**Background**

A university laboratory studies wings that change shape in flight. It needs a bench rig on which to try its control software before any skin is made. The product is a stacked variable-geometry truss manipulator: a two-module morphing wing box that stands span-upward on its own test table. The laboratory and its partners will take two rigs a year.

**Goals**

- Each module changes its span by at least 70 mm, its dihedral by 25° and its sweep by 15°, and twists 15° either way. These needn't all be reached at once.
- It carries 2 kg on the outer end, where the laboratory fixes its own test items.
- It keeps its shape under that load when power fails or someone presses stop. Releasing the stop must start nothing.
- A full change of shape takes no more than four minutes.
- The laboratory can change one damaged limb with the others in place.

**Constraints**

- The wing's section is given: supercritical, 18% thick, with chords of 630 mm at the root, 570 mm between the modules and 498 mm at the tip.
- The stand, with everything that belongs to it, fits a bench space of 900 by 700 mm.
- The whole rig weighs at most 20 kg, so that two people can move it easily.
- It draws at most 72 W at 12 V with every drive stalled, the control electronics apart. The mains inlet is IEC 60320 C14, and the laboratory's computer connects by USB type B.
- It is used indoors at 15 to 30 °C.
- The selling price should be about €25,000.
- The maker is a small builder of test machines. It has general machining, fabrication, printing and assembly in house, and suppliers for castings, mouldings, sheet work, extrusions, coatings, circuit boards and fluid power.

## Design

**Six movements, and then none**

Each module has to place one rib against another in all six directions and then hold it there without current. The plain answer is six powered limbs a module, twelve in all. At the 0.58 A to which I limit each motor, twelve take 12 × 0.58 × 12 = 84 W, over the 72 W allowed. They would also have to hold the wing on gear friction, which I put at about 100 N a limb.

So I use eight limbs a module: four electric actuators and four struts that slide freely or lock. With two struts locked, those two and the four actuators fix the outer rib. Three such stages, each with a different locked pair, can reach a new pose unless a limit or a collision bars a stage. At rest all four struts lock. The price is slower movement and an oil circuit.

The struts stand 270 mm apart along the root chord. A 15° sweep needs 270 × tan 15° = 72 mm of difference between front and rear, so a 100 mm strut stroke does it. The diagonals follow chordwise shift as well as height and get 140 mm. The upright actuators get 125 mm below and 100 mm above.

For the locks I compare a friction clamp with trapped oil. I estimate that 2 kg asks up to 220 N of a strut. Two jaws at a friction of 0.15 would have to squeeze its rod with 220 / (2 × 0.15) = 733 N, and each of eight limbs would carry the spring and release for that. Oil puts the lock under the table. I buy 14 mm bore cylinders with 5 mm rods, and give each port a normally closed valve and a 20 bar relief valve, which also limits the pressure as trapped oil warms. At 2 N/mm² a strut holds 154 × 2 = 308 N in push and 134.3 × 2 = 269 N in pull.

**Force from a small motor**

The tip can stand some 0.7 m above the root. Two kilograms at that arm, fully sideways, give 19.6 × 0.7 = 13.7 N·m. Over the 72 mm between the root struts that is 190 N. The real lean is less but the truss adds its own weight; I estimate 145 N on the worst actuator at 30° of dihedral a module. I rate the actuators at 200 N.

A 12 V geared motor, 150:1, gives about 0.045 N·m at 0.25 A. Through a 4 × 1 ball screw at 0.9 and a needle bearing at 0.88, that is 2π × 0.045 × 0.9 × 0.88 / 0.001 = 224 N. A plain screw at about 0.35 would give 87 N, and a 2 mm lead would halve the force to 112 N. Both fall short. At 0.58 A the same drive gives 657 N, which I state as a 600 N peak.

The screw's collar runs between two needle thrust bearings, so no thrust reaches the motor. Its square nut, 9.9 mm across, slides in a 12 mm square tube with a 10 mm bore, which stops it turning. A membrane potentiometer on the tube's wall reads absolute length. A peg on the case's lid, 5.5 mm across and 0.7 mm high, holds the tube. If the nut runs into the outer stop at 657 N, the peg's bearing stress is 657 / (5.5 × 0.7) = 171 MPa. That is safe but not generous for 6063-T6, which yields at 170 to 210 MPa in tension and about 1.4 times that in bearing, so the controller stops short of the end.

All eight actuators share motor, bearings, nut and guide. At two rigs a year no part repays a mould or die, and the price leaves no room for one. Cases are milled from 6061 in halves, tubes are sawn, and the nose guides are printed in nylon with the bore drilled to size.

**Many limbs on a thin plate**

The ribs are 3 mm 7075 plate, laser-cut to the given section. An M3 countersunk head takes 1.7 mm of that and still leaves material under it. If both front root struts pull 220 N, the root rib bends over the 54 mm to its first bolts: 440 × 54 / 144 mm³ = 165 MPa, a third of 7075's yield of about 500 MPa.

Every limb ends in bought M5 rod ends, which turn freely about their pins but lean only 23° across them. Dihedral is the largest angle, so the straight clevises' pins lie along the chord, except one at the root. Each upright actuator shares a pin with a strut, 17 mm away. That saves four clevises a module but loads the shared one off its screws. If the actuator peaks at 600 N while the strut pulls 269 N, the far lug lifts with 521 N, 22.3 mm beyond the nearer screw. Where the screws are countersunk into it, a 4.5 mm base would see 521 × 22.3 / 23.7 mm³ = 490 MPa, and 7075 yields at about 500 MPa. So the bases are 5 mm thick, which makes it 521 × 22.3 / 29.6 mm³ = 393 MPa, and the double clevises are 7075; the single and tilted ones are 6061. On the middle rib, straight clevises stand back to back and share screws and a dowel.

The long pins need a stronger steel than the short ones. A 600 N peak bends them to about 236 MPa, and if the strut beside it pushes the same way with 308 N, to at most 236 × 908 / 600 = 357 MPa. Soft 303 stainless yields at about 240 MPa, and a bent pin can't be drawn. So the long pins are 17-4 PH stainless, hardened to H900, which yields above 1000 MPa.

The rear diagonals' clevises are turned 25° outward so that bolt and key pass the strut behind. The bolt can then be drawn with that strut in place.

**Oil, wires and weight under the table**

A board cover with its flanges takes 200 by 190 mm. Beside the 766 by 567 mm stand it would break the bench limit either way, so valves, supply and controller go on a tray under the table. The table is 6 mm aluminium and weighs about 6.2 kg; in steel it would be 18 kg and use up nearly the whole allowance. Legs and rails are slotted aluminium profile, cut to length.

Sixteen 6 mm tubes and eight five-core leads run down through edged holes in the ribs and slots in the table, with slack loops below. Four rods on one manifold displace 4 × 19.6 × 100 = 7840 mm³, or 7.8 ml, so each manifold has a 20 ml sprung compensator.

The stop button drops a self-holding relay, which cuts motors and valves together. The valves close and every strut locks. Only the start button pulls the relay in again.

**Putting it together**

The tray is fitted first, then legs and frame. Each rib gets its dowels and clevises on the bench, and the root rib is bolted to the table. The lower limbs are pinned to it and held in a jig. The middle rib comes down with all its clevises but one; that one is already pinned to the near diagonal and is screwed on from above. The outer pins follow, and the upper module repeats this. The oil circuit is filled under vacuum last.

**Against the brief**

Two changes called for below, moving the diagonals' clevises and adding a loose pin for limb changes, aren't in the model that follows yet, and they hold up the release.

- Span: I estimate 84 mm in the lower module and 96 mm in the upper. To be tested.
- Dihedral and sweep: estimated at 30° and 20° a module. To be tested.
- Twist: about 20° one way but only 11° the other, where the crossed diagonals meet. Missed. The diagonals' clevises must move further apart across the section; where has to be worked out, and it may cost clearance to the struts and upright actuators.
- Payload: 145 N estimated against 200 N rated. To be tested. In the far corners of the joints' ranges 2 kg could ask about 500 N, so the controller refuses those poses. A clamped item could slip off as the rib leans, so the tip rib has four tapped M4 holes, 100 mm apart along the chord and 50 mm across it. With the rib on edge and the item's weight 100 mm out, each upper screw is pulled with 19.6 × 100 / (2 × 50) = 20 N. The screws may stand at most 5 mm through the rib, to keep clear of the limbs.
- Holding without power: under 40 N estimated on each actuator against about 100 N of gear friction, and 220 N on a strut against 269 N. To be tested.
- Stop and restart: provided for by the relay circuit. To be tested.
- Time: at rated load the motor turns at about 165 rpm, or 2.75 mm/s. Three full 140 mm strokes take 153 s, which leaves time for a detour round a refused stage. To be tested.
- Changing a limb: every pin is reachable, but a shared pin frees two limbs, and a changed strut means refilling the oil. A loose 5 mm pin is to hold the neighbour meanwhile, and the ribs stay propped until the oil is refilled. The model lacks that pin so far; it must be added before release. To be tested.
- Section and chords: drawn 8.8 + 9.2 = 18% thick at 30% of the chord, with chords of 630, 570 and 498 mm. Met.
- Bench space: 766 by 567 mm over caps and screw heads, against 900 by 700 mm. Met.
- Mass: estimated at 19 kg: table 6.2, tray 3.4, profiles 2.3, the stand's other parts 3.1, truss 3.4, tubes, leads and oil 0.7. To be weighed.
- Power: with all sixteen valves open it would be 8 × 0.58 × 12 + 16 × 1 = 71.7 W at nominal values, and the drivers' current limits may vary by more than the 0.3 W left. So the controller opens at most eight valves while motors run, enough for two free struts in each module: 8 × 0.58 × 12 + 8 × 1 = 63.7 W. To be tested.
- Mains inlet and USB: the supply has a C14 inlet and the table a type B socket. Met.
- Indoor temperature: the relief valves limit warming oil to 20 bar. But over 15 °C trapped oil swells or shrinks by about 0.0007 × 15 = 1%, which is 1 mm on a 100 mm stroke, and the oil in the tubes adds to it. How far a locked wing shifts has to be worked out before release. To be tested.
- Price: not costed; parts and labour have to be added up against €25,000 before release. The shared drive, bought cylinders and lack of tooling serve it.

Three weak spots remain. The struts have no sensors, so each is homed against its end and reckoned on from the actuators' lengths. The front pair is never the locked pair, because it comes near a dead point when the tip is twisted. Neighbouring limbs can meet when several movements are near their limits together, and the controller refuses those stages.

design.py (build123d, millimetres) builds the pieces and their assembly, and ends with product, the parts list, where each made piece names the folder of its shop programs. Its other words: bodies: what moves as one, the first standing still; joins: how the copies of a body hold; joints: a tree, each at 0 in the pose drawn; loops: pins that close a linkage; couples: gears, screws, belts and cables; cables: drawn only; order: each copy with the way it comes from, and how far; show: about six seconds of the product at work; yearly: how many are made in a year; spec: the ratings, loads, sizes and flows of such a product; drives: what moves each axis; tools: tool points with their payload. Part 1 of 3:

FILE: design.py
"""Two-module variable-geometry truss: a morphing wing box on its test table."""

import math
from functools import cache

from build123d import *


UP = (Align.CENTER, Align.CENTER, Align.MIN)
DOWN = (Align.CENTER, Align.CENTER, Align.MAX)
LEAD_IN = 0.4
PRINT_PLAY = 0.3
PITCH = {2: 0.4, 3: 0.5, 4: 0.7, 5: 0.8, 6: 1, 8: 1.25, 10: 1}  # M10 is the fine thread of the DIN 906 plugs
CLEAR = {2: 2.2, 2.5: 2.7, 3: 3.4, 4: 4.5, 5: 5.5, 6: 6.6}
SINK = 2.24  # head of an ISO 10642 screw, in diameters

# ---- Table and frame
TABLE_X, TABLE_Y, TABLE_T = (-70, 690), (-200, 360), 6
PROFILE, PROFILE_CORE, PROFILE_SLOT, PROFILE_THREAD = 25, 5, 6.5, 18  # 25 series slotted profile
RAIL_CAP_T, RAIL_CAP_PEG = 3, (PROFILE_CORE + 0.04, 7)  # its peg is pressed into the core
FOOT_H, TRAY_T, LEG_L, CROSS_RAIL_IN = 10, 3, 110, 50
TRAY_TOP = FOOT_H + TRAY_T
RAIL_Z = TRAY_TOP + LEG_L + PROFILE / 2
TABLE_Z = RAIL_Z + PROFILE / 2
TABLE_L, TABLE_W = TABLE_X[1] - TABLE_X[0], TABLE_Y[1] - TABLE_Y[0]
CROSS_RAIL_L = TABLE_W - 2 * PROFILE
RAIL_YS = (TABLE_Y[0] + PROFILE / 2, TABLE_Y[1] - PROFILE / 2)
LEG_XY = [(x, y) for x in (TABLE_X[0] + PROFILE / 2, TABLE_X[1] - PROFILE / 2) for y in RAIL_YS]
CROSS_RAIL_XS = (TABLE_X[0] + CROSS_RAIL_IN, TABLE_X[1] - CROSS_RAIL_IN)
ROOT_BOLT_XS, ROOT_BOLT_YS = (136, 304), (-45, 27)
ROOT_SPACER_D, ROOT_SPACER_H = 12, 3
SLOTS_FROM = -160
TABLE_SLOTS = [(37, 50, 198), (405, 50, 212), (ROOT_BOLT_XS[0], 6, 224), (ROOT_BOLT_XS[1], 6, 178)]  # x, width, far end
SLOT_R = 3
PANEL_X, PANEL_HOLE, FUSE_HOLE = 671, 22.3, 12.3  # IEC 60947-5-1 panel hole
PANEL = {"Stop button": (595, -135, PANEL_HOLE), "Start button": (PANEL_X, -135, PANEL_HOLE), "USB socket": (PANEL_X, -90, PANEL_HOLE), "Fuse holder": (PANEL_X, -50, FUSE_HOLE)}
PANEL_DEPTH, PANEL_THREAD = TABLE_T + 32, TABLE_T + 12

# ---- Ribs: a supercritical section 18% thick, as fractions of the chord from tail to nose to tail
RIB_T, TAIL_T = 3, 2.5
SECTION = [(0.9, 0.031), (0.8, 0.052), (0.7, 0.069), (0.6, 0.081), (0.5, 0.087), (0.4, 0.089), (0.3, 0.088), (0.2, 0.083), (0.1, 0.069), (0.05, 0.055), (0.02, 0.039), (0.005, 0.021), (0, 0),
           (0.005, -0.021), (0.02, -0.039), (0.05, -0.054), (0.1, -0.068), (0.2, -0.085), (0.3, -0.092), (0.4, -0.091), (0.5, -0.084), (0.6, -0.066), (0.7, -0.042), (0.8, -0.017), (0.9, 0.001)]
CHORD = {"root": 630, "middle": 570, "tip": 498}
CABLE_HOLES = {"root": [(36, 1, 54), (404, 2, 54)], "middle": [(38, 0, 42), (367, 3, 42)], "tip": [(322, 3, 36)]}  # x, y, diameter
EDGING_LIP, EDGING_T = 3, 2.5
TAB_XS, TAB_L, TAB_LEG, TAB_T, TAB_HOLE_X, TAB_HOLE_Y = (166, 251), 92, 12, 2, 7.5, 30
RIB = {"root": Pos(0, 0, TABLE_Z + TABLE_T + ROOT_SPACER_H),
       "middle": Pos(46.5, -18, 464.5) * Rot(-4, 6, 6),
       "tip": Pos(102, -52.5, 749.5) * Rot(2, 13, 21.5)}

# ---- Clevises, and M5 rod ends with a wide ball
BALL_H, BALL_D, BALL_NECK, BALL_PLAY, BALL_PITCH, BALL_LEAN = 14, 11.1, 6.4, 0.05, 17, 23
EYE_D, EYE_T, FEMALE_L, MALE_L, BRASS_L, BRASS_STUD = 16, 6, 27, 26, 16, 9
GAP, LUG_T, LUG_W, CLEVIS_BASE, FORK_LEAD = 13, 2.5, 12, 5, 0.8
CLEVIS_HALF = GAP / 2 + LUG_T
CLEVIS_HOLE = (2.45, 2.35)  # two M3 screws on a diagonal
TILT, TILT_FLOOR, TILT_BACK, TILT_HOLE, TILT_HOLE_DEPTH = 40, 9.2, 11.5, (9, 3.55), 7.2
TILT_TURN, TILT_THREAD = 25, 6  # the rear ones are turned outward, so that bolt and key pass the strut behind them
TILT_PITCH = 26  # from the rear strut, with room for its nut
DOWEL_D, DOWEL_FIT, DOWEL_L, THROUGH_DOWEL_L = 2, 0.02, 6, 10  # pressed into the rib, a slip fit in the clevis
DOWEL_AT, TILT_DOWEL_AT, TILT_DOWEL_HOLE = 4, 5, (3.5, 4.1)  # reamed and drilled depths
TILT_BELOW = BALL_H * math.cos(math.radians(TILT)) + TILT_BACK * math.sin(math.radians(TILT)) + 1
PIN_D, PIN_FIT, PIN_HEAD_D, PIN_HEAD_H, PIN_KEY, PIN_SOCKET, PIN_THREAD = 5, 0.03, 7.5, 4, 4, 2.5, 5.3  # the clevis bolts
PIN_OUT = 4  # a bolt's end stands out of the far lug, through its nut
PIN_L = {"short": 2 * CLEVIS_HALF + PIN_OUT, "long": 2 * CLEVIS_HALF + BALL_PITCH + PIN_OUT}
SPACER_D, SPACER_BORE, SPACER_L = 7, 5.1, BALL_PITCH - GAP + BALL_PLAY
JAM_NUT_H, RELIEF = 2.5, 1.5
SPARS = {"root": (82, 352, 36, 36), "middle": (78, 321, 31, 32), "tip": (65, 283, 26, 26)}  # front x, rear x, half the spacing in front and behind
# The tip's stands so far back that its rod passes the upper leading actuator's case when the wing twists
NOSE_DIAGONAL = {("root", 1): (93, 4), ("middle", -1): (94, 0), ("middle", 1): (110, 17), ("tip", -1): (83, 13)}

# ---- Lockable struts: bought round-line cylinders, measured up from the foot's ball
STRUT_STROKE, BORE, BARREL_D, CAP_D, ROD_D = 100, 14, 16, 17, 5
STUB_Z, STUB_D, STUB_L, STUB_FLATS, TAIL_BODY, PIVOT_D, PIVOT_Z = 19.5, 10, 13.5, 8, 13, 3, 10.5
HEAD_BODY, HEAD_FLATS, HEAD_FLATS_Z, NOSE_D, NOSE_L, CAP_CONE = 18, 15, 4, 11, 9, 1.5
SPIGOT_L, CRIMP_D, CRIMP_W, PISTON_L, SLIDE_PLAY = 5.5, 13, 2, 8, 0.06
CHAMBER_D, CHAMBER_L, STUB_DRILL, STUB_THREAD = 7, 15.5, 10, 8
PORT_FLAT, PORT_FLAT_W, PORT_IN = 7.5, 10, 6.5  # M5 port, its flat, and its distance from the barrel
BARREL_L = STRUT_STROKE + PISTON_L + 2 * SPIGOT_L
BARREL_Z = STUB_Z + STUB_L + TAIL_BODY
HEAD_Z = BARREL_Z + BARREL_L
STRUT_SHUT, ROD_IN_END, ROD_THREAD, ROD_FLATS = 223, 9, 12, 4
PISTON_ROD_L = STRUT_SHUT - FEMALE_L + ROD_IN_END - (BARREL_Z + SPIGOT_L)
ELBOW_HEX, ELBOW_OUT, ELBOW_LEG, ELBOW_D, HOSE_D = 4.5, 13.5, 15, 10, 6

# ---- Actuators, measured from the back of the case: a gearmotor turns a ball screw between two thrust bearings, and its square nut slides in the tube
STROKE = {"diagonal": 140, "lower": 125, "upper": 100}  # the uprights' shorter tubes give shorter strokes
CASE = {"long": (18, 20, 61, 7), "short": (17, 18, 46, 0)}  # thickness, width, length, neck
COLLAR, CASE_BEVEL, SEAM = (16, 18, 8), 0.7, 0.4  # only the long case has the collar
TANG_T, TANG_W, TANG_L, TANG_HOLE_Z, TANG_BEVEL, NECK_W = 4, 10, 7.5, 3.5, 1, 10
TANG_HOLE = 3.1
CASE_SCREW_Y, CASE_SCREW_Z = -7.3, 13
LID_SCREWS, LID_NOTCH, LID_HOLE = {"long": (8, 48), "short": (7, 22)}, (4.4, 1.5), (5.8, 6.6)  # M2: y and z; the head's notch; thread and drill depths
TIE_W, TIE_T, TIE_Z, TIE_HEAD = 5, 1, 19, (4, 7, 7)
LEAD_MOUTH, LEAD_D, LEAD_BAY = (3.2, 2.5), 1, (8, 6.5)  # the bay, where the cores are soldered, reaches to this y and z
LEAD_GRIP = (2.6, 1.8)  # the mouth's throat in the back wall
LEAD_Y = (TANG_W + LEAD_MOUTH[1]) / 2
LEAD_CORES = {"red": (-0.5, -0.45), "black": (0.5, -0.45), "orange": (-1, 0.45), "purple": (0, 0.45), "yellow": (1, 0.45)}
COUPLER = (13, 5, 26)
MOTOR, GEARBOX_L, MOTOR_BUSH, MOTOR_TAIL, TERMINAL_X = (12, 10, 24), 9, (4, 0.7), (5, 1.2), 4.3  # N20 gearmotor
SHAFT_D, SHAFT_FLAT, SHAFT_L = 3, 2.5, 4
BACK_WALL, MOTOR_Z, POCKET_PLAY, POCKET_R, SOCKET_R = 1.5, 3, 0.1, 1.5, 2
THRUST_D, THRUST_T, SCREW_COLLAR, END_FLOAT = 14, 3, (13, 2), 0.1  # needle cage AXK 0414 on its washer AS 0414
SEAT_Z, SEAT_L = MOTOR_Z + MOTOR[2], 2 * THRUST_T + SCREW_COLLAR[1] + END_FLOAT
SCREW_D, SCREW_LEAD, SCREW_Z = 4, 1, SEAT_Z + THRUST_T + END_FLOAT / 2
NUT_Z, NUT_L, NUT_NOSE, NUT_NOSE_PITCH, NUT_GROOVE = SEAT_Z + SEAT_L, 7, 9, 0.5, (7.6, 4.2)  # M6 x 0.5 nose; the groove's width and floor
WIPER_W, WIPER_L, WIPER_FLOOR = 3, 5, 3.7  # it lies in a pocket of the nut's groove
TUBE_Z, TUBE_W, TUBE_WALL, TUBE_R = NUT_Z + 1, 12, 1, 1
TUBE_BORE, TUBE_PLAY = TUBE_W - 2 * TUBE_WALL, 0.1
GUIDE_L, GUIDE_FLANGE, GUIDE_PLAY, PEG_D, PEG_H, PEG_Z = 4, 1, 0.1, 5.5, 0.7, 6.5  # the lid's peg sits in the tube's rear hole
GLUE_HOLE_D, GLUE_HOLE_Z = 2, 2.5
GUIDE_NECK_L, GUIDE_NECK_R = 2.5, 4.5  # the plug's corners are rounded away under the flange
STRIP_W, STRIP_T, TAIL_W, TAIL_T_FLEX, TAIL_X, TAIL_GROOVE = 7, 0.5, 3, 0.3, 7.1, (4, 7.6)  # membrane potentiometer and its flat tail
PUSH_ROD_D, PUSH_ROD_BORE, PUSH_ROD_THREAD = 8, 5, 10.5  # bore and threads
TIP_STUD, TIP_COLLAR, STUD_L = 8, 1.5, 12
TIP_KEY, TIP_SOCKET = 2.5, 2.5
ADAPTER_W, ADAPTER_D, ADAPTER_L, ADAPTER_SLOT = 10, 12, 10, (TANG_T + 0.2, TANG_L + 0.5)
EXTENSION_D, EXTENSION_THREAD, EXTENSION_DRILL = 8, (STUD_L + 1, BRASS_STUD + 1), 15  # threads for the adapter and for the rod end
EXTENSION_FLATS, EXTENSION_FLATS_L = 7, 6  # for a spanner
EXTENSION_L = {"short": 24, "medium": 48, "long": 62}
BOOT_GRIP, BOOT_NOSE = 18, 20
TUBE_L = {kind: NUT_Z + NUT_L + stroke + GUIDE_L - TUBE_Z for kind, stroke in STROKE.items()}
PUSH_ROD_L = {kind: stroke + TIP_STUD + 0.5 for kind, stroke in STROKE.items()}  # drawn in, the tip's stud stays clear of the screw's end

# What an actuator gives: 150:1 gearmotor, 220 rpm and 0.08 A idle, 0.177 N m and 0.75 A stalled; the screw passes on 0.9 of that and the needle bearing 0.88.
# At 0.25 A, a quarter of the stall torque, that is 223 N; at the driver's limit of 0.58 A, 0.132 N m and 657 N.
# The gears bear 0.2 N m, the nut 790 N, a thrust bearing 8 kN, and the longest screw buckles at 1100 N.
MOTOR_RPM, RATED_N, PEAK_N = 220, 200, 600

# ---- Valves and electrics under the table
MANIFOLD_W, MANIFOLD_L, MANIFOLD_H = 30, 184, 45
VALVE_PITCH, VALVE_FLATS, VALVE_D, VALVE_H = 22, 16, 13, 30  # a deep socket, 23 across, passes over the coil and between the neighbours
VALVE_Z, RELIEF_VALVE_Z, VALVE_THREAD, VALVE_CHAMBER, VALVE_SEAT = 12.5, 32.5, 8, 14, 4
VALVE_YS = [(k - 3.5) * VALVE_PITCH for k in range(8)]
FITTING_X, FITTING_H, GALLERY_X, GALLERY_D, PLUG_L = -11, 16, -22.5, 9, 8
MOUNT_HOLE, PORT_HOLE, PLUG_THREAD = (8.5, 10.5), (6, MANIFOLD_H - VALVE_Z - 1), PLUG_L + 2.5  # thread and drill depths
MANIFOLD_SCREWS = [(-8, side * 3 * VALVE_PITCH) for side in (-1, 1)]
MANIFOLD = {"front": Pos(TABLE_SLOTS[0][0] - FITTING_X, 0, TRAY_TOP), "rear": Pos(TABLE_SLOTS[1][0] + FITTING_X, 0, TRAY_TOP) * Rot(0, 0, 180)}
RELIEF_BAR = 20
BOARD_XY, BOARD_L, BOARD_W, BOARD_T, BOARD_R = (221, 0), 170, 124, 1.6, 3
STANDOFF_L, STANDOFF_D, SOCKET_H, SOCKET_PITCH = 12, 4.2, 10, 24
BOARD_HOLES = [(x, y) for x in (-80, 0, 80) for y in (-57, 57)] + [(x, y) for x in (-70, 70) for y in (-24, 24)]
MOTOR_SOCKETS = [(x, (k - 1.5) * SOCKET_PITCH) for x in (-62, 62) for k in range(4)]
VALVE_SOCKET_X, POWER_SOCKET, POWER_PITCH, START_SOCKET, DATA_SOCKET = 78, (30, -54), 3.96, (44, -54), (62, -54)
COVER_L, COVER_W, COVER_H, COVER_T, COVER_R, COVER_FLANGE = 200, 150, 48, 1.5, 2, 20
CONTROLLER_X, WINDOW_W, WINDOW_Z = -18, 18, (8, 22)  # the controller's own USB socket is reached through the cover's far wall
COVER_SCREWS = [(x, side * (COVER_W / 2 + 12)) for x in (-70, 70) for side in (-1, 1)]
SUPPLY_XY, SUPPLY, SUPPLY_SCREWS = (545, 60), (160, 98, 30), [(-39, 0), (39, 0)]

# The limbs of a module, and how far each is turned about its own axis
STRUTS = {"front near": ("front", -1), "front far": ("front", 1), "rear near": ("rear", -1), "rear far": ("rear", 1)}
MODULES = {"lower": ("root", "middle"), "upper": ("middle", "tip")}
CASE_CLOCK = {"lower near diagonal": -5, "lower far diagonal": -110, "upper near diagonal": 175, "upper far diagonal": 180,
              "lower leading": 75, "lower trailing": -80, "upper leading": 90, "upper trailing": 110}
PORT_CLOCK = {"front near": 165, "front far": 205, "rear near": 10, "rear far": -20}
# Each strut has one pair of neighbouring valves, one plug and one switch: the y of the pair's middle, in pairs from the manifold's middle
VALVE_PAIRS = {(module, limb): side * (0.5 + (module == "upper")) for module in MODULES for limb, (_, side) in STRUTS.items()}
VALVE_SOCKETS = {(module, limb): (VALVE_SOCKET_X * (1 if STRUTS[limb][0] == "rear" else -1), pair * SOCKET_PITCH) for (module, limb), pair in VALVE_PAIRS.items()}


def valve_y(module, limb, low):
    """Where the fitting and the valve of a strut's head (0) or tail (1) stand."""
    return (2 * VALVE_PAIRS[module, limb] + STRUTS[limb][1] * (low - 0.5)) * VALVE_PITCH


def clevises(rib, face):
    """The six clevises on the upper (1) or lower (-1) face of a rib: name, kind, ball's x and y, and the way that the pin's head points."""
    front, rear, front_y, rear_y = SPARS[rib]
    crossways = (rib, face) == ("root", 1)
    return [("front pair", "double", front, face * front_y, 0), ("front strut", "single", front, -face * front_y, -90 if crossways else 180),
            ("rear pair", "double", rear, face * rear_y, 180), ("rear strut", "single", rear, -face * rear_y, 0),
            ("front diagonal", "tilted", *NOSE_DIAGONAL[rib, face], 180), ("rear diagonal", "tilted", rear - TILT_PITCH, -face * rear_y, -face * TILT_TURN)]


def seat(face, x, y, way):
    """A clevis's place on its rib, at the ball, with z pointing away from the rib."""
    return Pos(x, y, RIB_T + BALL_H if face > 0 else -BALL_H) * Rot(0, 0, way) * Rot(90 - 90 * face, 0, 0)


def base_holes(kind, through=False):
    if kind == "tilted":
        return [(TILT_HOLE[0], side * TILT_HOLE[1]) for side in (-1, 1)]
    return [(side * CLEVIS_HOLE[0], side * CLEVIS_HOLE[1] * (-1 if through else 1)) for side in (-1, 1)]


def dowel_spot(kind, through=False):
    """Clevises that stand back to back share one dowel."""
    return (TILT_DOWEL_AT, 0) if kind == "tilted" else (-DOWEL_AT if through else DOWEL_AT, -DOWEL_AT)


FACES = {"root": [1], "middle": [-1, 1], "tip": [-1]}


def rib_screws(rib):
    """The screw holes of a rib: x, y and the face that is countersunk, or 0 where a screw passes from clevis to clevis."""
    holes = []
    for face in FACES[rib]:
        for _, kind, x, y, way in clevises(rib, face):
            shared = rib == "middle" and kind != "tilted"
            if not (shared and face > 0):
                spots = [(seat(face, x, y, way) * Pos(*spot)).position for spot in base_holes(kind)]
                holes += [(round(p.X, 2), round(p.Y, 2), 0 if shared else -face) for p in spots]
    return holes


def rib_dowels(rib):
    spots = [(seat(face, x, y, way) * Pos(*dowel_spot(kind))).position for face in FACES[rib] for _, kind, x, y, way in clevises(rib, face)
             if not (rib == "middle" and face > 0 and kind != "tilted")]
    return [(round(p.X, 3), round(p.Y, 3)) for p in spots]


TAB_SCREWS = [(x + TAB_HOLE_X, side * TAB_HOLE_Y) for x in TAB_XS for side in (-1, 1)]
ROOT_BOLTS = [(x, y) for x in ROOT_BOLT_XS for y in ROOT_BOLT_YS]
PAYLOAD_SCREWS = [(sum(SPARS["tip"][:2]) / 2 + x, y) for x in (-50, 50) for y in (-25, 25)]  # for the laboratory's test items


def half_section(points):
    """A turned piece's section from (radius, z) points, for revolving about z."""
    with BuildSketch(Plane.XZ) as section:
        Polygon(*points, align=None)
    return section.sketch


def drilled(d, depth):
    """The section of a drilled hole that runs down from z = 0, with the drill's point."""
    return [(0, 0), (d / 2, 0), (d / 2, -depth), (0, -depth - 0.3 * d)]


@cache
def tapped(d, thread, depth, lead=0.3, pitch=None):
    """A blind tapped hole that runs down from z = 0, with its lead-in."""
    core = round(d - (pitch or PITCH[d]), 1) / 2
    with BuildPart() as hole:
        revolve(half_section([(0, 0), (d / 2 + lead, 0), (d / 2, -lead), (d / 2, -thread), (core, -thread), (core, -depth), (0, -depth - 0.6 * core)]), Axis.Z)
    return hole.part


# ---------------------------------------------------------------- ribs, table and frame

def rib_outline(rib):
    chord = CHORD[rib]
    return [(chord, TAIL_T), *((chord * x, chord * y) for x, y in SECTION), (chord, 0)]


def rib_plate(rib):
    with BuildPart() as plate:
        with BuildSketch():
            with BuildLine():
                edge = Spline(*rib_outline(rib))
                Line(edge @ 1, edge @ 0)
            make_face()
            for x, y, d in CABLE_HOLES[rib]:
                with Locations((x, y)):
                    Circle(d / 2, mode=Mode.SUBTRACT)
        extrude(amount=RIB_T)
        for x, y, face in rib_screws(rib):
            with Locations(Pos(x, y, 0) * Rot(180, 0, 0) if face < 0 else Pos(x, y, RIB_T)):
                if face:
                    CounterSinkHole(CLEAR[3] / 2, 3 * SINK / 2, counter_sink_angle=90)
                else:
                    Hole(CLEAR[3] / 2)
        with Locations(*rib_dowels(rib)):
            Hole((DOWEL_D - DOWEL_FIT) / 2)
    return plate.part


def make_root_rib():
    with BuildPart() as rib:
        add(rib_plate("root"))
        with Locations(*ROOT_BOLTS):
            Hole(CLEAR[5] / 2)
    return rib.part


def make_middle_rib():
    with BuildPart() as rib:
        add(rib_plate("middle"))
        with Locations(*TAB_SCREWS):
            Hole(3 / 2)  # M3
    return rib.part


def make_tip_rib():
    with BuildPart() as rib:
        add(rib_plate("tip"))
        with Locations(*PAYLOAD_SCREWS):
            Hole(4 / 2)  # M4
    return rib.part


def make_tab():
    with BuildPart() as tab:
        with BuildSketch(Plane.XZ):
            Rectangle(TAB_LEG, TAB_T, align=Align.MIN)
            Rectangle(TAB_T, TAB_LEG, align=Align.MIN)
        extrude(amount=TAB_L / 2, both=True)
        with Locations((TAB_HOLE_X, -TAB_HOLE_Y), (TAB_HOLE_X, TAB_HOLE_Y)):
            Hole(CLEAR[3] / 2)
    return tab.part


def edging(hole):
    r = hole / 2
    with BuildPart() as ring:
        revolve(half_section([(r - EDGING_LIP, -1.5), (r + EDGING_LIP, -1.5), (r + EDGING_LIP, 0), (r, 0), (r, RIB_T), (r + EDGING_LIP, RIB_T),
                              (r + EDGING_LIP, RIB_T + EDGING_T), (r - EDGING_LIP, RIB_T + EDGING_T)]), Axis.Z)
        fillet(ring.edges().filter_by(GeomType.CIRCLE).group_by(Axis.Z)[-1], 1.5)
    return ring.part


def make_root_edging():
    return edging(CABLE_HOLES["root"][0][2])


def make_middle_edging():
    return edging(CABLE_HOLES["middle"][0][2])


def make_table():
    with BuildPart() as table:
        with BuildSketch():
            with Locations((sum(TABLE_X) / 2, sum(TABLE_Y) / 2)):
                RectangleRounded(TABLE_L, TABLE_W, SLOT_R)
            for x, width, far in TABLE_SLOTS:
                with Locations((x, (far + SLOTS_FROM) / 2)):
                    if width > 2 * SLOT_R:
                        RectangleRounded(width, far - SLOTS_FROM, SLOT_R, mode=Mode.SUBTRACT)
                    else:
                        SlotOverall(far - SLOTS_FROM, width, rotation=90, mode=Mode.SUBTRACT)
            for x, y, d in PANEL.values():
                with Locations((x, y)):
                    Circle(d / 2, mode=Mode.SUBTRACT)
        extrude(amount=TABLE_T)
        with Locations(*((x, y, TABLE_T) for x, y in LEG_XY)):
            CounterSinkHole(CLEAR[6] / 2, 6 * SINK / 2, counter_sink_angle=90)
    return table.part


TRAY_HOLES = ([(x, y, CLEAR[6]) for x, y in LEG_XY]
              + [(*tuple((place * Pos(*spot)).position)[:2], CLEAR[4]) for place in MANIFOLD.values() for spot in MANIFOLD_SCREWS]
              + [(SUPPLY_XY[0] + x, SUPPLY_XY[1] + y, CLEAR[3]) for x, y in SUPPLY_SCREWS])
STANDOFF_XY = [(BOARD_XY[0] + x, BOARD_XY[1] + y) for x, y in BOARD_HOLES]
COVER_XY = [(BOARD_XY[0] + x, BOARD_XY[1] + y) for x, y in COVER_SCREWS]


def make_tray():
    with BuildPart() as tray:
        with BuildSketch():
            with Locations((sum(TABLE_X) / 2, sum(TABLE_Y) / 2)):
                RectangleRounded(TABLE_L, TABLE_W, SLOT_R)
            for x, y, d in TRAY_HOLES:
                with Locations((x, y)):
                    Circle(d / 2, mode=Mode.SUBTRACT)
            with Locations(*STANDOFF_XY):
                Circle(STANDOFF_D / 2, mode=Mode.SUBTRACT)
        extrude(amount=TRAY_T)
        with Locations(*COVER_XY):
            Hole(4 / 2)  # M4
    return tray.part


def profile_outline():
    half, lip, mouth = PROFILE / 2, 2, PROFILE_SLOT / 2
    side = [(half, 1 - half), (half, -mouth), (half - lip, -mouth), (half - lip, -7), (half - lip - 1.8, -7), (4.5, -2.8)]
    side += [(x, -y) for x, y in reversed(side)]
    return [(x * c - y * s, x * s + y * c) for c, s in ((1, 0), (0, 1), (-1, 0), (0, -1)) for x, y in side]


def profile(length, tapped_ends):
    with BuildPart() as bar:
        with BuildSketch():
            Polygon(*profile_outline(), align=None)
            Circle(PROFILE_CORE / 2, mode=Mode.SUBTRACT)
        extrude(amount=length)
        if tapped_ends:
            with Locations(Rot(180, 0, 0), Pos(0, 0, length)):
                Cylinder(6 / 2, PROFILE_THREAD, align=DOWN, mode=Mode.SUBTRACT)  # M6
    return bar.part


def make_leg():
    return profile(LEG_L, True)


def make_cross_rail():
    return profile(CROSS_RAIL_L, True)


def make_long_rail():
    with BuildPart() as rail:
        add(profile(TABLE_L, False))
        with Locations(*(Pos(0, 0, z) * Rot(0, 90, 0) for z in (PROFILE / 2, TABLE_L - PROFILE / 2))):
            Cylinder(CLEAR[6] / 2, PROFILE, mode=Mode.SUBTRACT)
        with Locations(*(Pos(0, 0, z) * Rot(90, 0, 0) for z in (CROSS_RAIL_IN, TABLE_L - CROSS_RAIL_IN))):
            Cylinder(CLEAR[6] / 2, PROFILE, mode=Mode.SUBTRACT)
    return rail.part


def sleeve(outside, bore, length, edge):
    with BuildPart() as ring:
        with BuildSketch():
            Circle(outside / 2)
            Circle(bore / 2, mode=Mode.SUBTRACT)
        extrude(amount=length)
        if edge:
            chamfer(ring.edges().filter_by(GeomType.CIRCLE).group_by(SortBy.RADIUS)[-1], edge)
    return ring.part


def make_root_spacer():
    return sleeve(ROOT_SPACER_D, CLEAR[5], ROOT_SPACER_H, 0.3)


# ---------------------------------------------------------------- clevises, pins and rod ends

def fork(span, below, floor):
    """Two round-topped lugs about the bolt's axis x; the first ball is at the origin and the second at span."""
    with BuildPart() as block:
        with BuildSketch(Plane.YZ.offset(-CLEVIS_HALF)):
            Circle(LUG_W / 2)
            Rectangle(LUG_W, below, align=(Align.CENTER, Align.MAX))
        extrude(amount=span + 2 * CLEVIS_HALF)
        left, right, top = -GAP / 2, span + GAP / 2, LUG_W / 2
        with BuildSketch(Plane.XZ):
            Polygon((left, -floor), (right, -floor), (right, top - FORK_LEAD), (right + 2 * FORK_LEAD, top + FORK_LEAD),
                    (left - 2 * FORK_LEAD, top + FORK_LEAD), (left, top - FORK_LEAD), align=None)
        extrude(amount=LUG_W, both=True, mode=Mode.SUBTRACT)
        with Locations(Pos(span + CLEVIS_HALF, 0, 0) * Rot(0, 90, 0)):
            CounterSinkHole(PIN_D / 2, PIN_D / 2 + 0.3, counter_sink_angle=90)  # reamed through both lugs
    return block.part


def clevis(span, through):
    with BuildPart() as block:
        add(fork(span, BALL_H, BALL_H - CLEVIS_BASE))
        with Locations(*((x, y, CLEVIS_BASE - BALL_H) for x, y in base_holes("straight", through))):
            if through:
                CounterSinkHole(CLEAR[3] / 2, 3 * SINK / 2, CLEVIS_BASE, counter_sink_angle=90)
            else:
                Cylinder(3 / 2, CLEVIS_BASE, align=DOWN, mode=Mode.SUBTRACT)  # M3
        with Locations((*dowel_spot("straight", through), -BALL_H)):
            Cylinder((DOWEL_D + DOWEL_FIT) / 2, CLEVIS_BASE, align=UP, mode=Mode.SUBTRACT)
    return block.part


def make_single_clevis():
    return clevis(0, False)


def make_double_clevis():
    return clevis(BALL_PITCH, False)


def make_single_through_clevis():
    return clevis(0, True)


def make_double_through_clevis():
    return clevis(BALL_PITCH, True)


def make_tilted_clevis():
    level = Rot(0, TILT, 0)
    with BuildPart() as block:
        add(fork(0, TILT_BELOW, TILT_FLOOR))
        split(bisect_by=Plane(level * Pos(0, 0, -BALL_H)), keep=Keep.TOP)
        split(bisect_by=Plane(level * Pos(TILT_BACK, 0, 0) * Rot(0, 90, 0)), keep=Keep.BOTTOM)
        with Locations(*(level * Pos(x, y, -BALL_H) * Rot(180, 0, 0) for x, y in base_holes("tilted"))):
            add(tapped(3, TILT_THREAD, TILT_HOLE_DEPTH), mode=Mode.SUBTRACT)
        with Locations(level * Pos(*dowel_spot("tilted"), -BALL_H) * Rot(180, 0, 0)):
            Cylinder((DOWEL_D + DOWEL_FIT) / 2, TILT_DOWEL_HOLE[0], align=DOWN, mode=Mode.SUBTRACT)
            add(revolve(half_section(drilled(DOWEL_D - 0.1, TILT_DOWEL_HOLE[1])), Axis.Z, mode=Mode.PRIVATE), mode=Mode.SUBTRACT)
    return block.part


def pin_section(length):
    r, head = (PIN_D - PIN_FIT) / 2, PIN_HEAD_D / 2
    return [(0, -length), (r - 0.5, -length), (r, 0.5 - length), (r, 0), (head, 0), (head, PIN_HEAD_H - LEAD_IN), (head - LEAD_IN, PIN_HEAD_H), (0, PIN_HEAD_H)]


def pin(length):
    with BuildPart() as bolt:
        revolve(half_section(pin_section(length)), Axis.Z)
        with BuildSketch(Plane.XY.offset(PIN_HEAD_H)):
            RegularPolygon(PIN_KEY / 2, 6, major_radius=False)
        extrude(amount=-PIN_SOCKET, mode=Mode.SUBTRACT)
        revolve(half_section([(r, z + PIN_HEAD_H) for r, z in drilled(PIN_KEY, PIN_SOCKET + 0.3)]), Axis.Z, mode=Mode.SUBTRACT)
    return bolt.part


def make_short_pin():
    return pin(PIN_L["short"])


def make_long_pin():
    return pin(PIN_L["long"])


def make_pin_spacer():
    return sleeve(SPACER_D, SPACER_BORE, SPACER_L, 0.3)


def make_ball():
    with BuildPart() as ball:
        Sphere(BALL_D / 2, rotation=(0, 90, 0))
        Cylinder(BALL_NECK / 2, GAP - BALL_PLAY, rotation=(0, 90, 0))
        Cylinder(PIN_D / 2, GAP, rotation=(0, 90, 0), mode=Mode.SUBTRACT)
    return ball.part


def eye(shank):
    """A rod end's housing: the ring about x, and its shank along z."""
    with BuildPart() as end:
        Cylinder(EYE_D / 2, EYE_T, rotation=(0, 90, 0))
        chamfer(end.edges().filter_by(GeomType.CIRCLE), 1)
        revolve(half_section(shank), Axis.Z)
        Sphere(BALL_D / 2 + 0.03, rotation=(0, 90, 0), mode=Mode.SUBTRACT)
    return end.part


def make_female_rod_end():
    with BuildPart() as end:
        add(eye([(0, 6), (1.9, 6), (2.9, 8.5), (4.3, 12), (4.3, FEMALE_L - 4), (0, FEMALE_L - 4)]))
        with BuildSketch(Plane.XY.offset(FEMALE_L)):
            RegularPolygon(4, 6, major_radius=False)
        extrude(amount=-4)
        with Locations((0, 0, FEMALE_L)):
            Cylinder(5 / 2, 13, align=DOWN, mode=Mode.SUBTRACT)  # M5
    return end.part


def make_male_rod_end():
    return eye([(0, 6), (1.9, 6), (2.5, 8.5), (2.5, MALE_L - 0.5), (2, MALE_L), (0, MALE_L)])


def make_brass_rod_end():
    tip = BRASS_L + BRASS_STUD
    return eye([(0, 6), (1.9, 6), (2.9, 8.5), (3.8, 12), (3.8, BRASS_L), (2.5, BRASS_L), (2.5, tip - 0.5), (2, tip), (0, tip)])


# ---------------------------------------------------------------- lockable strut: a bought cylinder, whose seals and bush stay undrawn

def cap(body, end_d, end_l):
    """An end cap from its spigot's tip, at -SPIGOT_L, to its far end; the barrel stops at z = 0."""
    top = body + end_l
    with BuildPart() as end:
        revolve(half_section([(0, -SPIGOT_L), (BORE / 2, -SPIGOT_L), (BORE / 2, -CRIMP_W), (CRIMP_D / 2, -1), (CRIMP_D / 2, 0), (CAP_D / 2, 0), (CAP_D / 2, body - CAP_CONE),
                              (CAP_D / 2 - CAP_CONE, body), (end_d / 2, body), (end_d / 2, top - 0.6), (end_d / 2 - 0.6, top), (0, top)]), Axis.Z)
        with Locations((0, 0, -SPIGOT_L)):
            Cylinder(CHAMBER_D / 2, CHAMBER_L, align=UP, mode=Mode.SUBTRACT)
        with Locations(Pos(PORT_FLAT, 0, PORT_IN) * Rot(0, 90, 0)):
            Box(PORT_FLAT_W, CAP_D, CAP_D, align=UP, mode=Mode.SUBTRACT)
            Cylinder(5 / 2, PORT_FLAT, align=DOWN, mode=Mode.SUBTRACT)  # M5 port
    return end.part


def flats(across, length):
    """What two spanner flats take off a round piece: on both sides in y, upward from z = 0."""
    with BuildPart() as waste:
        with Locations(*((0, side * across, 0) for side in (-1, 1))):
            Box(2 * across, across, length, align=UP)
    return waste.part


def make_tail_cap():
    end = TAIL_BODY + STUB_L
    with BuildPart() as tail:
        add(cap(TAIL_BODY, STUB_D, STUB_L))
        with Locations((0, 0, TAIL_BODY)):
            add(flats(STUB_FLATS, STUB_L), mode=Mode.SUBTRACT)
        with Locations((0, 0, end)):
            add(tapped(5, STUB_THREAD, STUB_DRILL), mode=Mode.SUBTRACT)
        with Locations(Pos(0, 0, end - PIVOT_Z) * Rot(90, 0, 0)):
            Cylinder(PIVOT_D / 2, STUB_D, mode=Mode.SUBTRACT)
    return tail.part


def make_head_cap():
    with BuildPart() as head:
        add(cap(HEAD_BODY, NOSE_D, NOSE_L))
        with Locations((0, 0, HEAD_FLATS_Z)):
            add(flats(HEAD_FLATS, HEAD_BODY), mode=Mode.SUBTRACT)
        Hole((ROD_D + SLIDE_PLAY) / 2)
    return head.part


def make_barrel():
    inside, outside, neck, wall = BORE / 2, BARREL_D / 2, CRIMP_D / 2, (BARREL_D - BORE) / 2
    with BuildPart() as barrel:  # both ends are rolled into the caps' grooves
        revolve(half_section([(neck, 0), (neck + wall, 0), (neck + wall, 1), (outside, CRIMP_W), (outside, BARREL_L - CRIMP_W), (neck + wall, BARREL_L - 1), (neck + wall, BARREL_L),
                              (neck, BARREL_L), (neck, BARREL_L - 1), (inside, BARREL_L - CRIMP_W), (inside, CRIMP_W), (neck, 1)]), Axis.Z)
    return barrel.part


def make_piston_rod():
    with BuildPart() as rod:
        Cylinder((BORE - SLIDE_PLAY) / 2, PISTON_L, align=UP)
        Cylinder(ROD_D / 2, PISTON_ROD_L, align=UP)  # M5 at its end
        chamfer(rod.edges().sort_by(Axis.Z)[-1], 0.5)
        with Locations((0, 0, PISTON_ROD_L - ROD_THREAD - ROD_FLATS)):
            add(flats(ROD_FLATS, ROD_FLATS - 0.5), mode=Mode.SUBTRACT)
    return rod.part


def make_elbow_stud():
    with BuildPart() as stud:
        with BuildSketch():
            RegularPolygon(4, 6, major_radius=False)
        extrude(amount=ELBOW_HEX)
        Cylinder(5 / 2, 3.5, align=DOWN)  # M5
        Cylinder(2.5, ELBOW_HEX + 3, align=UP)
        Hole(1.25)
    return stud.part


def make_elbow():
    with BuildPart() as elbow:
        with Locations((0, 0, ELBOW_HEX)):
            Cylinder(4, ELBOW_OUT - ELBOW_HEX, align=UP)
        with Locations(Pos(0, 0, ELBOW_OUT) * Rot(0, 90, 0)):
            add(revolve(half_section([(0, -4.4), (3, -4.4), (4.3, -3.2), (4.3, 3.5), (ELBOW_D / 2, 4.5), (ELBOW_D / 2, ELBOW_LEG - 2.5), (3.8, ELBOW_LEG - 2), (3.8, ELBOW_LEG - 1),
                                      (4.6, ELBOW_LEG - 1), (4.6, ELBOW_LEG), (HOSE_D / 2, ELBOW_LEG), (HOSE_D / 2, 4), (2, 4), (2, -2), (0, -2)]), Axis.Z, mode=Mode.PRIVATE))
            with Locations((0, 0, -2)):
                Cylinder(2, 7, align=UP, mode=Mode.SUBTRACT)
        with Locations((0, 0, ELBOW_HEX)):
            Cylinder(2.5, 3, align=UP, mode=Mode.SUBTRACT)
            Cylinder(1.25, ELBOW_OUT - ELBOW_HEX, align=UP, mode=Mode.SUBTRACT)
    return elbow.part


# ---------------------------------------------------------------- actuator

def body_length(size):
    return CASE[size][2] - COLLAR[2] * (size == "long")


def case_half(size, side):
    """One half of a case: the case itself on the +x side of the seam, or its lid on the -x side."""
    thick, wide, length, neck = CASE[size]
    (screw_y, screw_z), onward = LID_SCREWS[size], (Align.CENTER, Align.MIN)
    with BuildPart() as half:
        with BuildSketch(Plane.YZ):
            Rectangle(wide, body_length(size), align=onward)
        extrude(amount=side * thick / 2)
        chamfer(half.faces().sort_by(Axis.X)[-(side > 0)].edges(), CASE_BEVEL)
        if size == "long":
            with BuildSketch(Plane.YZ), Locations((0, body_length(size))):
                Rectangle(*COLLAR[1:], align=onward)
            extrude(amount=side * COLLAR[0] / 2)
            with BuildSketch(Plane.YZ), Locations((0, -neck)):
                Rectangle(NECK_W, neck, align=onward)
            extrude(amount=side * NECK_W / 2)
        with BuildSketch(Plane.YZ):
            with Locations((0, -neck - TANG_L)):
                Rectangle(TANG_W, TANG_L, align=onward)
            chamfer(vertices().group_by(Axis.Y)[0], TANG_BEVEL)
            with Locations((0, -neck - TANG_HOLE_Z)):
                Circle(TANG_HOLE / 2, mode=Mode.SUBTRACT)
        extrude(amount=side * TANG_T / 2)
        with BuildSketch(Plane.YZ), Locations((0, BACK_WALL)):  # the motor's pocket
            RectangleRounded(MOTOR[1] + POCKET_PLAY, NUT_Z - BACK_WALL, POCKET_R, align=onward)
        extrude(amount=side * TUBE_W / 2, mode=Mode.SUBTRACT)
        with BuildSketch(Plane.YZ), Locations((0, NUT_Z - SOCKET_R)):  # the tube's socket, whose floors clamp it
            RectangleRounded(TUBE_W + POCKET_PLAY / 2, length, SOCKET_R, align=onward)
        extrude(amount=side * TUBE_W / 2, mode=Mode.SUBTRACT)
        with Locations((0, 0, SEAT_Z)):
            Cylinder((THRUST_D + POCKET_PLAY) / 2, SEAT_L, align=UP, mode=Mode.SUBTRACT)
        with BuildSketch(Plane.YZ), Locations((LEAD_Y, 0)):  # grips the five cores as the lid is screwed down
            Rectangle(LEAD_GRIP[1], MOTOR_Z, align=onward)
        extrude(amount=side * LEAD_GRIP[0] / 2, mode=Mode.SUBTRACT)
        if side > 0:
            with BuildSketch(Plane.YZ):  # the way of the potentiometer's tail, and the bay
                with Locations((0, BACK_WALL)):
                    RectangleRounded(TAIL_GROOVE[0], TUBE_Z + POCKET_R - BACK_WALL, POCKET_R, align=onward)
                with Locations((-TAIL_GROOVE[0] / 2, BACK_WALL)):
                    RectangleRounded(LEAD_BAY[0] + TAIL_GROOVE[0] / 2, LEAD_BAY[1] - BACK_WALL, POCKET_R, align=Align.MIN)
            extrude(amount=TAIL_GROOVE[1], mode=Mode.SUBTRACT)
            with Locations(*(Pos(0, y, screw_z) * Rot(0, -90, 0) for y in (-screw_y, screw_y))):
                add(tapped(2, *LID_HOLE, 0.1), mode=Mode.SUBTRACT)
        else:
            with BuildSketch(Plane.YZ), Locations((LEAD_Y, (BACK_WALL + LEAD_BAY[1]) / 2)):  # room for the cores over the bay
                SlotOverall(LEAD_BAY[1] - BACK_WALL, LEAD_MOUTH[1], rotation=90)
            extrude(amount=-LEAD_MOUTH[0] / 2, mode=Mode.SUBTRACT)
            with Locations(Pos(-TUBE_W / 2, 0, TUBE_Z + PEG_Z) * Rot(0, 90, 0)):
                Cylinder(PEG_D / 2, PEG_H, align=UP)
            with BuildSketch(Plane.YZ.offset(-thick / 2)), Locations(*((y, screw_z) for y in (-wide / 2, wide / 2))):
                SlotCenterToCenter(wide - 2 * screw_y, LID_NOTCH[0])
            extrude(amount=LID_NOTCH[1], mode=Mode.SUBTRACT)
            with Locations(*(Pos(0, y, screw_z) * Rot(0, 90, 0) for y in (-screw_y, screw_y))):
                Hole(CLEAR[2] / 2)
        if size == "long":
            with Locations(Pos(0, CASE_SCREW_Y, CASE_SCREW_Z) * Rot(0, 90, 0)):
                Hole(CLEAR[2.5] / 2)
    return half.part


def make_long_case():
    return case_half("long", 1)


def make_long_lid():
    return case_half("long", -1)


def make_short_case():
    return case_half("short", 1)


def make_short_lid():
    return case_half("short", -1)


def make_gearmotor():
    """Its gearbox's face is at z = 0. Once soldered, its terminals are covered with polyimide tape, which keeps them off the case's back wall."""
    wide, flats_apart, length = MOTOR
    with BuildPart() as motor:
        with BuildSketch():
            Circle(wide / 2)
            Rectangle(wide, flats_apart, mode=Mode.INTERSECT)
        extrude(amount=-length)
        Box(wide, flats_apart, GEARBOX_L, align=DOWN)
        Cylinder(MOTOR_BUSH[0] / 2, MOTOR_BUSH[1], align=UP)
        with Locations((0, 0, -length)):
            Cylinder(MOTOR_TAIL[0] / 2, MOTOR_TAIL[1], align=DOWN)
            with GridLocations(2 * TERMINAL_X, 1, 2, 1):
                Box(0.4, 1.5, MOTOR_TAIL[1], align=DOWN)
        Cylinder((SHAFT_D + SLIDE_PLAY) / 2, 2 * SHAFT_L, mode=Mode.SUBTRACT)
    return motor.part


def d_section(play):
    with BuildSketch() as section:
        Circle((SHAFT_D + play) / 2)
        with Locations((0, SHAFT_FLAT - (SHAFT_D - play) / 2)):
            Rectangle(SHAFT_D, SHAFT_D, align=(Align.CENTER, Align.MIN), mode=Mode.SUBTRACT)
    return section.sketch


def make_gearmotor_shaft():
    with BuildPart() as shaft:
        with Locations((0, 0, MOTOR_BUSH[1])):
            Cylinder(SHAFT_D / 2, SHAFT_L + MOTOR_BUSH[1] - SLIDE_PLAY, align=DOWN)
        extrude(d_section(0), amount=SHAFT_L)
    return shaft.part


def make_thrust_bearing():
    return sleeve(THRUST_D, SCREW_D + SLIDE_PLAY, THRUST_T, 0)


def ball_screw(kind):
    """Its hardened collar, from z = 0, is the race of both needle cages; the journal behind it takes the motor's D shaft."""
    r, (collar_d, collar_t), journal = SCREW_D / 2, SCREW_COLLAR, THRUST_T - MOTOR_BUSH[1] - END_FLOAT
    end = NUT_Z + NUT_L + STROKE[kind] - SCREW_Z
    with BuildPart() as screw:
        revolve(half_section([(0, -journal), (r, -journal), (r, 0), (collar_d / 2, 0), (collar_d / 2, collar_t), (r, collar_t), (r, end - LEAD_IN), (r - LEAD_IN, end), (0, end)]), Axis.Z)
        with BuildSketch(Plane.XY.offset(-THRUST_T)):
            add(d_section(0.02))
        extrude(amount=SHAFT_L + 2 * END_FLOAT, mode=Mode.SUBTRACT)
    return screw.part


def make_ball_nut():
    across = TUBE_BORE - TUBE_PLAY
    with BuildPart() as nut:
        with BuildSketch():
            RectangleRounded(across, across, 0.5)
            with Locations((NUT_GROOVE[1], 0)):
                Rectangle(TUBE_WALL, NUT_GROOVE[0], align=(Align.MIN, Align.CENTER), mode=Mode.SUBTRACT)  # passes over the potentiometer
        extrude(amount=NUT_L)
        with Locations((WIPER_FLOOR, 0, NUT_L / 2)):
            Box(TUBE_WALL, WIPER_W + POCKET_PLAY, WIPER_L + POCKET_PLAY, align=(Align.MIN, Align.CENTER, Align.CENTER), mode=Mode.SUBTRACT)
        Cylinder(6 / 2, NUT_L + NUT_NOSE, align=UP)  # M6 x 0.5
        chamfer(nut.edges().sort_by(Axis.Z)[-1], 0.3)
        Hole((SCREW_D + SLIDE_PLAY) / 2)
    return nut.part


def potentiometer(kind):
    """A membrane strip on the tube's inside; its tail steps out behind the tube, passes the bearings and the motor, and ends in the bay."""
    wall, start, flag = TUBE_BORE / 2, TUBE_Z - 2 * TAIL_T_FLEX, (MOTOR_Z, MOTOR_Z + 2)
    inner, outer = TAIL_X, TAIL_X + TAIL_T_FLEX
    with BuildPart() as strip:
        with Locations((wall, 0, start)):
            Box(STRIP_T, STRIP_W, NUT_Z + NUT_L + STROKE[kind] - 1 - start, align=(Align.MAX, Align.CENTER, Align.MIN))
        with BuildSketch(Plane.XZ):
            Polygon((wall, start), (inner, start), (inner, flag[0]), (outer, flag[0]), (outer, start + TAIL_T_FLEX), (wall, start + TAIL_T_FLEX), align=None)
        extrude(amount=TAIL_W / 2, both=True)
        with BuildSketch(Plane.XY.offset(flag[0])):
            Polygon((inner, 0), (outer, 0), (outer, outer), (-TAIL_W / 2, outer), (-TAIL_W / 2, inner), (inner, inner), align=None)
        extrude(amount=flag[1] - flag[0])
    return strip.part


def make_wiper():
    """A sprung button in the nut's pocket, drawn as the strip presses it down, 0.3 under its free height."""
    floor, top, half = WIPER_FLOOR, TUBE_BORE / 2 - STRIP_T, WIPER_L / 2
    with BuildPart() as wiper:
        with BuildSketch(Plane.XZ), Locations((0, NUT_L / 2)):
            Polygon((floor, -half), (NUT_GROOVE[1], -half), (top, -half / 2), (top, half / 2), (NUT_GROOVE[1], half), (floor, half), align=None)
        extrude(amount=WIPER_W / 2, both=True)
    return wiper.part


def make_case_tie():
    thick, wide = CASE["long"][:2]
    with BuildPart() as tie:
        with BuildSketch():
            RectangleRounded(thick + 2 * TIE_T, wide + 2 * TIE_T, CASE_BEVEL + TIE_T)
            RectangleRounded(thick, wide, CASE_BEVEL, mode=Mode.SUBTRACT)
        extrude(amount=TIE_W / 2, both=True)
        with Locations((-thick / 2, 0, 0)):
            Box(*TIE_HEAD, align=(Align.MAX, Align.CENTER, Align.CENTER))
    return tie.part


def make_lead_coupler():
    """A flat plug in its socket, which joins an actuator's own lead to its extension."""
    wide, thick, length = COUPLER
    with BuildPart() as coupler:
        Box(wide, thick, length)
        Box(wide, thick, 2 * SEAM, mode=Mode.SUBTRACT)
        Box(wide - 2 * SEAM, thick - 2 * SEAM, 2 * SEAM)
        Cylinder(LEAD_MOUTH[0] / 2, length, mode=Mode.SUBTRACT)
    return coupler.part


def outer_tube(kind):
    length = TUBE_L[kind]
    with BuildPart() as tube:
        with BuildSketch():
            RectangleRounded(TUBE_W, TUBE_W, TUBE_R)
            Rectangle(TUBE_BORE, TUBE_BORE, mode=Mode.SUBTRACT)
        extrude(amount=length)
        with Locations(Pos(0, 0, PEG_Z) * Rot(0, -90, 0)):
            Cylinder((PEG_D + POCKET_PLAY) / 2, TUBE_W, align=UP, mode=Mode.SUBTRACT)
        with Locations(Pos(0, 0, length - GLUE_HOLE_Z) * Rot(0, 90, 0)):
            Hole(GLUE_HOLE_D / 2)  # the guide's epoxy keys into these
    return tube.part


def make_diagonal_tube():
    return outer_tube("diagonal")


def make_lower_tube():
    return outer_tube("lower")


def make_upper_tube():
    return outer_tube("upper")


def make_nose_guide():
    plug = TUBE_BORE - 2 * GUIDE_PLAY
    with BuildPart() as guide:
        with BuildSketch():
            RectangleRounded(TUBE_W, TUBE_W, TUBE_R)
        extrude(amount=GUIDE_FLANGE)
        Box(plug, plug, GUIDE_L, align=DOWN)
        chamfer(guide.edges().group_by(Axis.Z)[0], 0.3)
        with BuildSketch():  # epoxy fills the neck, and locks the plug in the abraded tube
            Rectangle(TUBE_BORE, TUBE_BORE)
            RectangleRounded(plug, plug, GUIDE_NECK_R, mode=Mode.SUBTRACT)
        extrude(amount=-GUIDE_NECK_L, mode=Mode.SUBTRACT)
        Hole((PUSH_ROD_D + GUIDE_PLAY) / 2)
    return guide.part


def make_boot():
    outside = TUBE_W + 2
    with BuildPart() as boot:
        with BuildSketch(Plane.XY.offset(3)):
            RectangleRounded(outside, outside, 2)
        with BuildSketch(Plane.XY.offset(BOOT_NOSE)):
            RectangleRounded(11.2, 11.2, 5.4)
        loft()
        with BuildSketch(Plane.XY.offset(3)):
            RectangleRounded(outside, outside, 2)
        extrude(amount=-BOOT_GRIP - 3)
        with BuildSketch():
            RectangleRounded(TUBE_W + PRINT_PLAY, TUBE_W + PRINT_PLAY, TUBE_R)
        extrude(amount=-BOOT_GRIP, mode=Mode.SUBTRACT)
        Hole(4.8)
    return boot.part


def push_rod(kind):
    length = PUSH_ROD_L[kind]
    with BuildPart() as rod:
        add(sleeve(PUSH_ROD_D, PUSH_ROD_BORE, length, 0.3))
        with Locations(Rot(180, 0, 0)):
            add(tapped(6, PUSH_ROD_THREAD, PUSH_ROD_THREAD + 1.5, 0.15, NUT_NOSE_PITCH), mode=Mode.SUBTRACT)  # M6 x 0.5 for the nut
        with Locations((0, 0, length)):
            add(tapped(6, PUSH_ROD_THREAD, PUSH_ROD_THREAD + 1.5, 0.15), mode=Mode.SUBTRACT)  # M6 for the tip
    return rod.part


def make_diagonal_push_rod():
    return push_rod("diagonal")


def make_lower_push_rod():
    return push_rod("lower")

def make_upper_push_rod():
    return push_rod("upper")


def stud_section(d, length):
    """A threaded stud from its shoulder, at z = 0, to its tip, with the thread's relief."""
    r, root = d / 2, round(d / 2 - 0.7 * PITCH[d], 1)
    return [(root, 0), (root, RELIEF), (r, RELIEF), (r, length - 0.5), (r - 0.5, length), (0, length)]


def make_rod_tip():
    """A straight key in its end tightens it, before the jam nut and rod end go on."""
    r, top = PUSH_ROD_D / 2, TIP_COLLAR + STUD_L
    with BuildPart() as tip:
        revolve(half_section([*((x, -z) for x, z in reversed(stud_section(6, TIP_STUD))), (r, 0), (r, TIP_COLLAR), *((x, z + TIP_COLLAR) for x, z in stud_section(5, STUD_L))]), Axis.Z)
        with BuildSketch(Plane.XY.offset(top)):
            RegularPolygon(TIP_KEY / 2, 6, major_radius=False)
        extrude(amount=-TIP_SOCKET, mode=Mode.SUBTRACT)
        revolve(half_section([(x, z + top) for x, z in drilled(TIP_KEY, TIP_SOCKET + 0.3)]), Axis.Z, mode=Mode.SUBTRACT)
    return tip.part


def make_adapter():
    with BuildPart() as adapter:
        revolve(half_section([(0, 0), (ADAPTER_D / 2, 0), (ADAPTER_D / 2, ADAPTER_L), *((x, z + ADAPTER_L) for x, z in stud_section(5, STUD_L))]), Axis.Z)
        Box(ADAPTER_W, ADAPTER_W, ADAPTER_L + STUD_L, align=UP, mode=Mode.INTERSECT)
        half, deep = ADAPTER_SLOT[0] / 2, ADAPTER_SLOT[1]
        with BuildSketch(Plane.XZ):
            Polygon((-half - LEAD_IN, 0), (half + LEAD_IN, 0), (half, LEAD_IN), (half, deep), (-half, deep), (-half, LEAD_IN), align=None)
        extrude(amount=ADAPTER_W, both=True, mode=Mode.SUBTRACT)
        with Locations(Pos(0, 0, TANG_HOLE_Z) * Rot(0, 90, 0)):
            Hole(3 / 2)  # M3
            Cylinder(3.2 / 2, ADAPTER_W, align=UP, mode=Mode.SUBTRACT)
    return adapter.part


def extension(size):
    length = EXTENSION_L[size]
    with BuildPart() as rod:
        Cylinder(EXTENSION_D / 2, length, align=UP)
        chamfer(rod.edges().filter_by(GeomType.CIRCLE), 0.3)
        for end, depth in zip((Rot(180, 0, 0), Pos(0, 0, length)), EXTENSION_THREAD):
            with Locations(end):
                add(tapped(5, depth, EXTENSION_DRILL), mode=Mode.SUBTRACT)
        add(flats(EXTENSION_FLATS, EXTENSION_FLATS_L), mode=Mode.SUBTRACT)
    return rod.part


def make_short_extension():
    return extension("short")


def make_medium_extension():
    return extension("medium")


def make_long_extension():
    return extension("long")


# ---------------------------------------------------------------- valves and electrics

def make_manifold():
    """Each port's drilling passes its relief valve and ends at its solenoid valve; both open into galleries that the middle drilling joins."""
    end, rows = MANIFOLD_L / 2, (VALVE_Z, RELIEF_VALVE_Z)
    with BuildPart() as block:
        Box(MANIFOLD_W, MANIFOLD_L, MANIFOLD_H, align=(Align.MAX, Align.CENTER, Align.MIN))
        with Locations(*(Pos(GALLERY_X, side * end, z) * Rot(-90 * side, 0, 0) for side in (-1, 1) for z in rows)):
            add(tapped(10, PLUG_THREAD, end + 1), mode=Mode.SUBTRACT)
        with Locations(*(Pos(0, y, z) * Rot(0, 90, 0) for y in VALVE_YS for z in rows)):
            add(tapped(8, VALVE_THREAD, VALVE_CHAMBER), mode=Mode.SUBTRACT)
            Cylinder(VALVE_SEAT / 2, -GALLERY_X, align=DOWN, mode=Mode.SUBTRACT)
        with Locations(*((FITTING_X, y, MANIFOLD_H) for y in VALVE_YS), (GALLERY_X, 0, MANIFOLD_H)):
            add(tapped(5, *PORT_HOLE), mode=Mode.SUBTRACT)
        with Locations(*(Pos(x, y, 0) * Rot(180, 0, 0) for x, y in MANIFOLD_SCREWS)):
            add(tapped(4, *MOUNT_HOLE), mode=Mode.SUBTRACT)
    return block.part


def cartridge(across, head_h, body_d, height):
    """A valve for the manifold's cavity: its nose seals in the seat, and its M8 thread lies under a hexagon."""
    nose, r = GALLERY_X + GALLERY_D / 2 + 0.5, VALVE_SEAT / 2
    with BuildPart() as valve:
        revolve(half_section([(0, nose), (r - 0.3, nose), (r, nose + 0.5), (r, -6), (4, -6), (4, 0), (body_d / 2, 0), (body_d / 2, height - 1), (body_d / 2 - 1, height), (0, height)]), Axis.Z)
        with BuildSketch():
            RegularPolygon(across / 2, 6, major_radius=False)
        extrude(amount=head_h)
    return valve.part


def make_valve():
    with BuildPart() as valve:
        add(cartridge(VALVE_FLATS, 6, VALVE_D, VALVE_H))
        with Locations((0, 0, FITTING_X + 2)):
            Cylinder(1, VALVE_CHAMBER, align=DOWN, mode=Mode.SUBTRACT)
        with Locations(Pos(0, 0, FITTING_X) * Rot(0, 90, 0)):
            Cylinder(0.8, VALVE_SEAT, mode=Mode.SUBTRACT)
    return valve.part


def make_relief_valve():
    return cartridge(10, 6, 9, 14)


def make_fitting():
    with BuildPart() as fitting:
        revolve(half_section([(1.25, -4), (2.5, -4), (2.5, 0), (4.8, 0), (4.8, FITTING_H), (HOSE_D / 2, FITTING_H), (HOSE_D / 2, 5), (1.25, 5)]), Axis.Z)
        with BuildSketch():
            RegularPolygon(5, 6, major_radius=False)
            Circle(4, mode=Mode.SUBTRACT)
        extrude(amount=5)
    return fitting.part


def port_part(d, length, across, body):
    """What screws into a port: its stud, a hexagon 5 high."""
    with BuildPart() as part:
        Cylinder(d / 2, length, align=DOWN)
        with BuildSketch():
            RegularPolygon(across / 2, 6, major_radius=False)
        extrude(amount=5)
        revolve(half_section([(0, 5), *body]), Axis.Z)
    return part.part


def make_compensator():
    """A shut oil cup, whose sprung piston keeps the whole circuit above the air's pressure."""
    with BuildPart() as cup:
        add(port_part(10, PLUG_L, 14, [(6, 5), (6, 10), (13, 13), (13, 72), (11, 74), (0, 74)]))
        revolve(half_section([(0, -PLUG_L), (2, -PLUG_L), (2, 15), (11.5, 15), (11.5, 40), (0, 40)]), Axis.Z, mode=Mode.SUBTRACT)
    return cup.part


def make_fill_coupling():
    return port_part(10, PLUG_L, 14, [(5, 5), (5, 12), (6.5, 12), (6.5, 27), (5.5, 28), (0, 28)])


def make_bleed_screw():
    return port_part(5, 4, 8, [(2, 5), (2, 8), (2.8, 9), (2, 12), (0, 12)])


def make_cover():
    """A hat section over the board; the leads rise into its open ends."""
    half, foot = COVER_W / 2, COVER_W / 2 + COVER_FLANGE
    side = [(foot, 0), (foot, COVER_T), (half, COVER_T), (half, COVER_H)], [(half - COVER_T, COVER_H - COVER_T), (half - COVER_T, 0)]
    with BuildPart() as cover:
        with BuildSketch(Plane.YZ):
            Polygon(*side[0], *((-y, z) for y, z in reversed(side[0])), *((-y, z) for y, z in reversed(side[1])), *side[1], align=None)
            for corners, radius in ((((half, COVER_H), (half - COVER_T, 0)), COVER_R + COVER_T), (((half, COVER_T), (half - COVER_T, COVER_H - COVER_T)), COVER_R)):
                fillet([v for v in vertices() if (round(abs(v.X), 3), round(v.Y, 3)) in corners], radius)
        extrude(amount=COVER_L / 2, both=True)
        fillet(cover.edges().filter_by(Axis.Z).filter_by(lambda e: abs(e.center().Y) > foot - 1), SLOT_R)
        with BuildSketch(Plane.XZ):
            with Locations((CONTROLLER_X, sum(WINDOW_Z) / 2)):
                RectangleRounded(WINDOW_W, WINDOW_Z[1] - WINDOW_Z[0], SLOT_R)
        extrude(amount=-half, mode=Mode.SUBTRACT)
        with Locations(*COVER_SCREWS):
            Hole(CLEAR[4] / 2)
    return cover.part
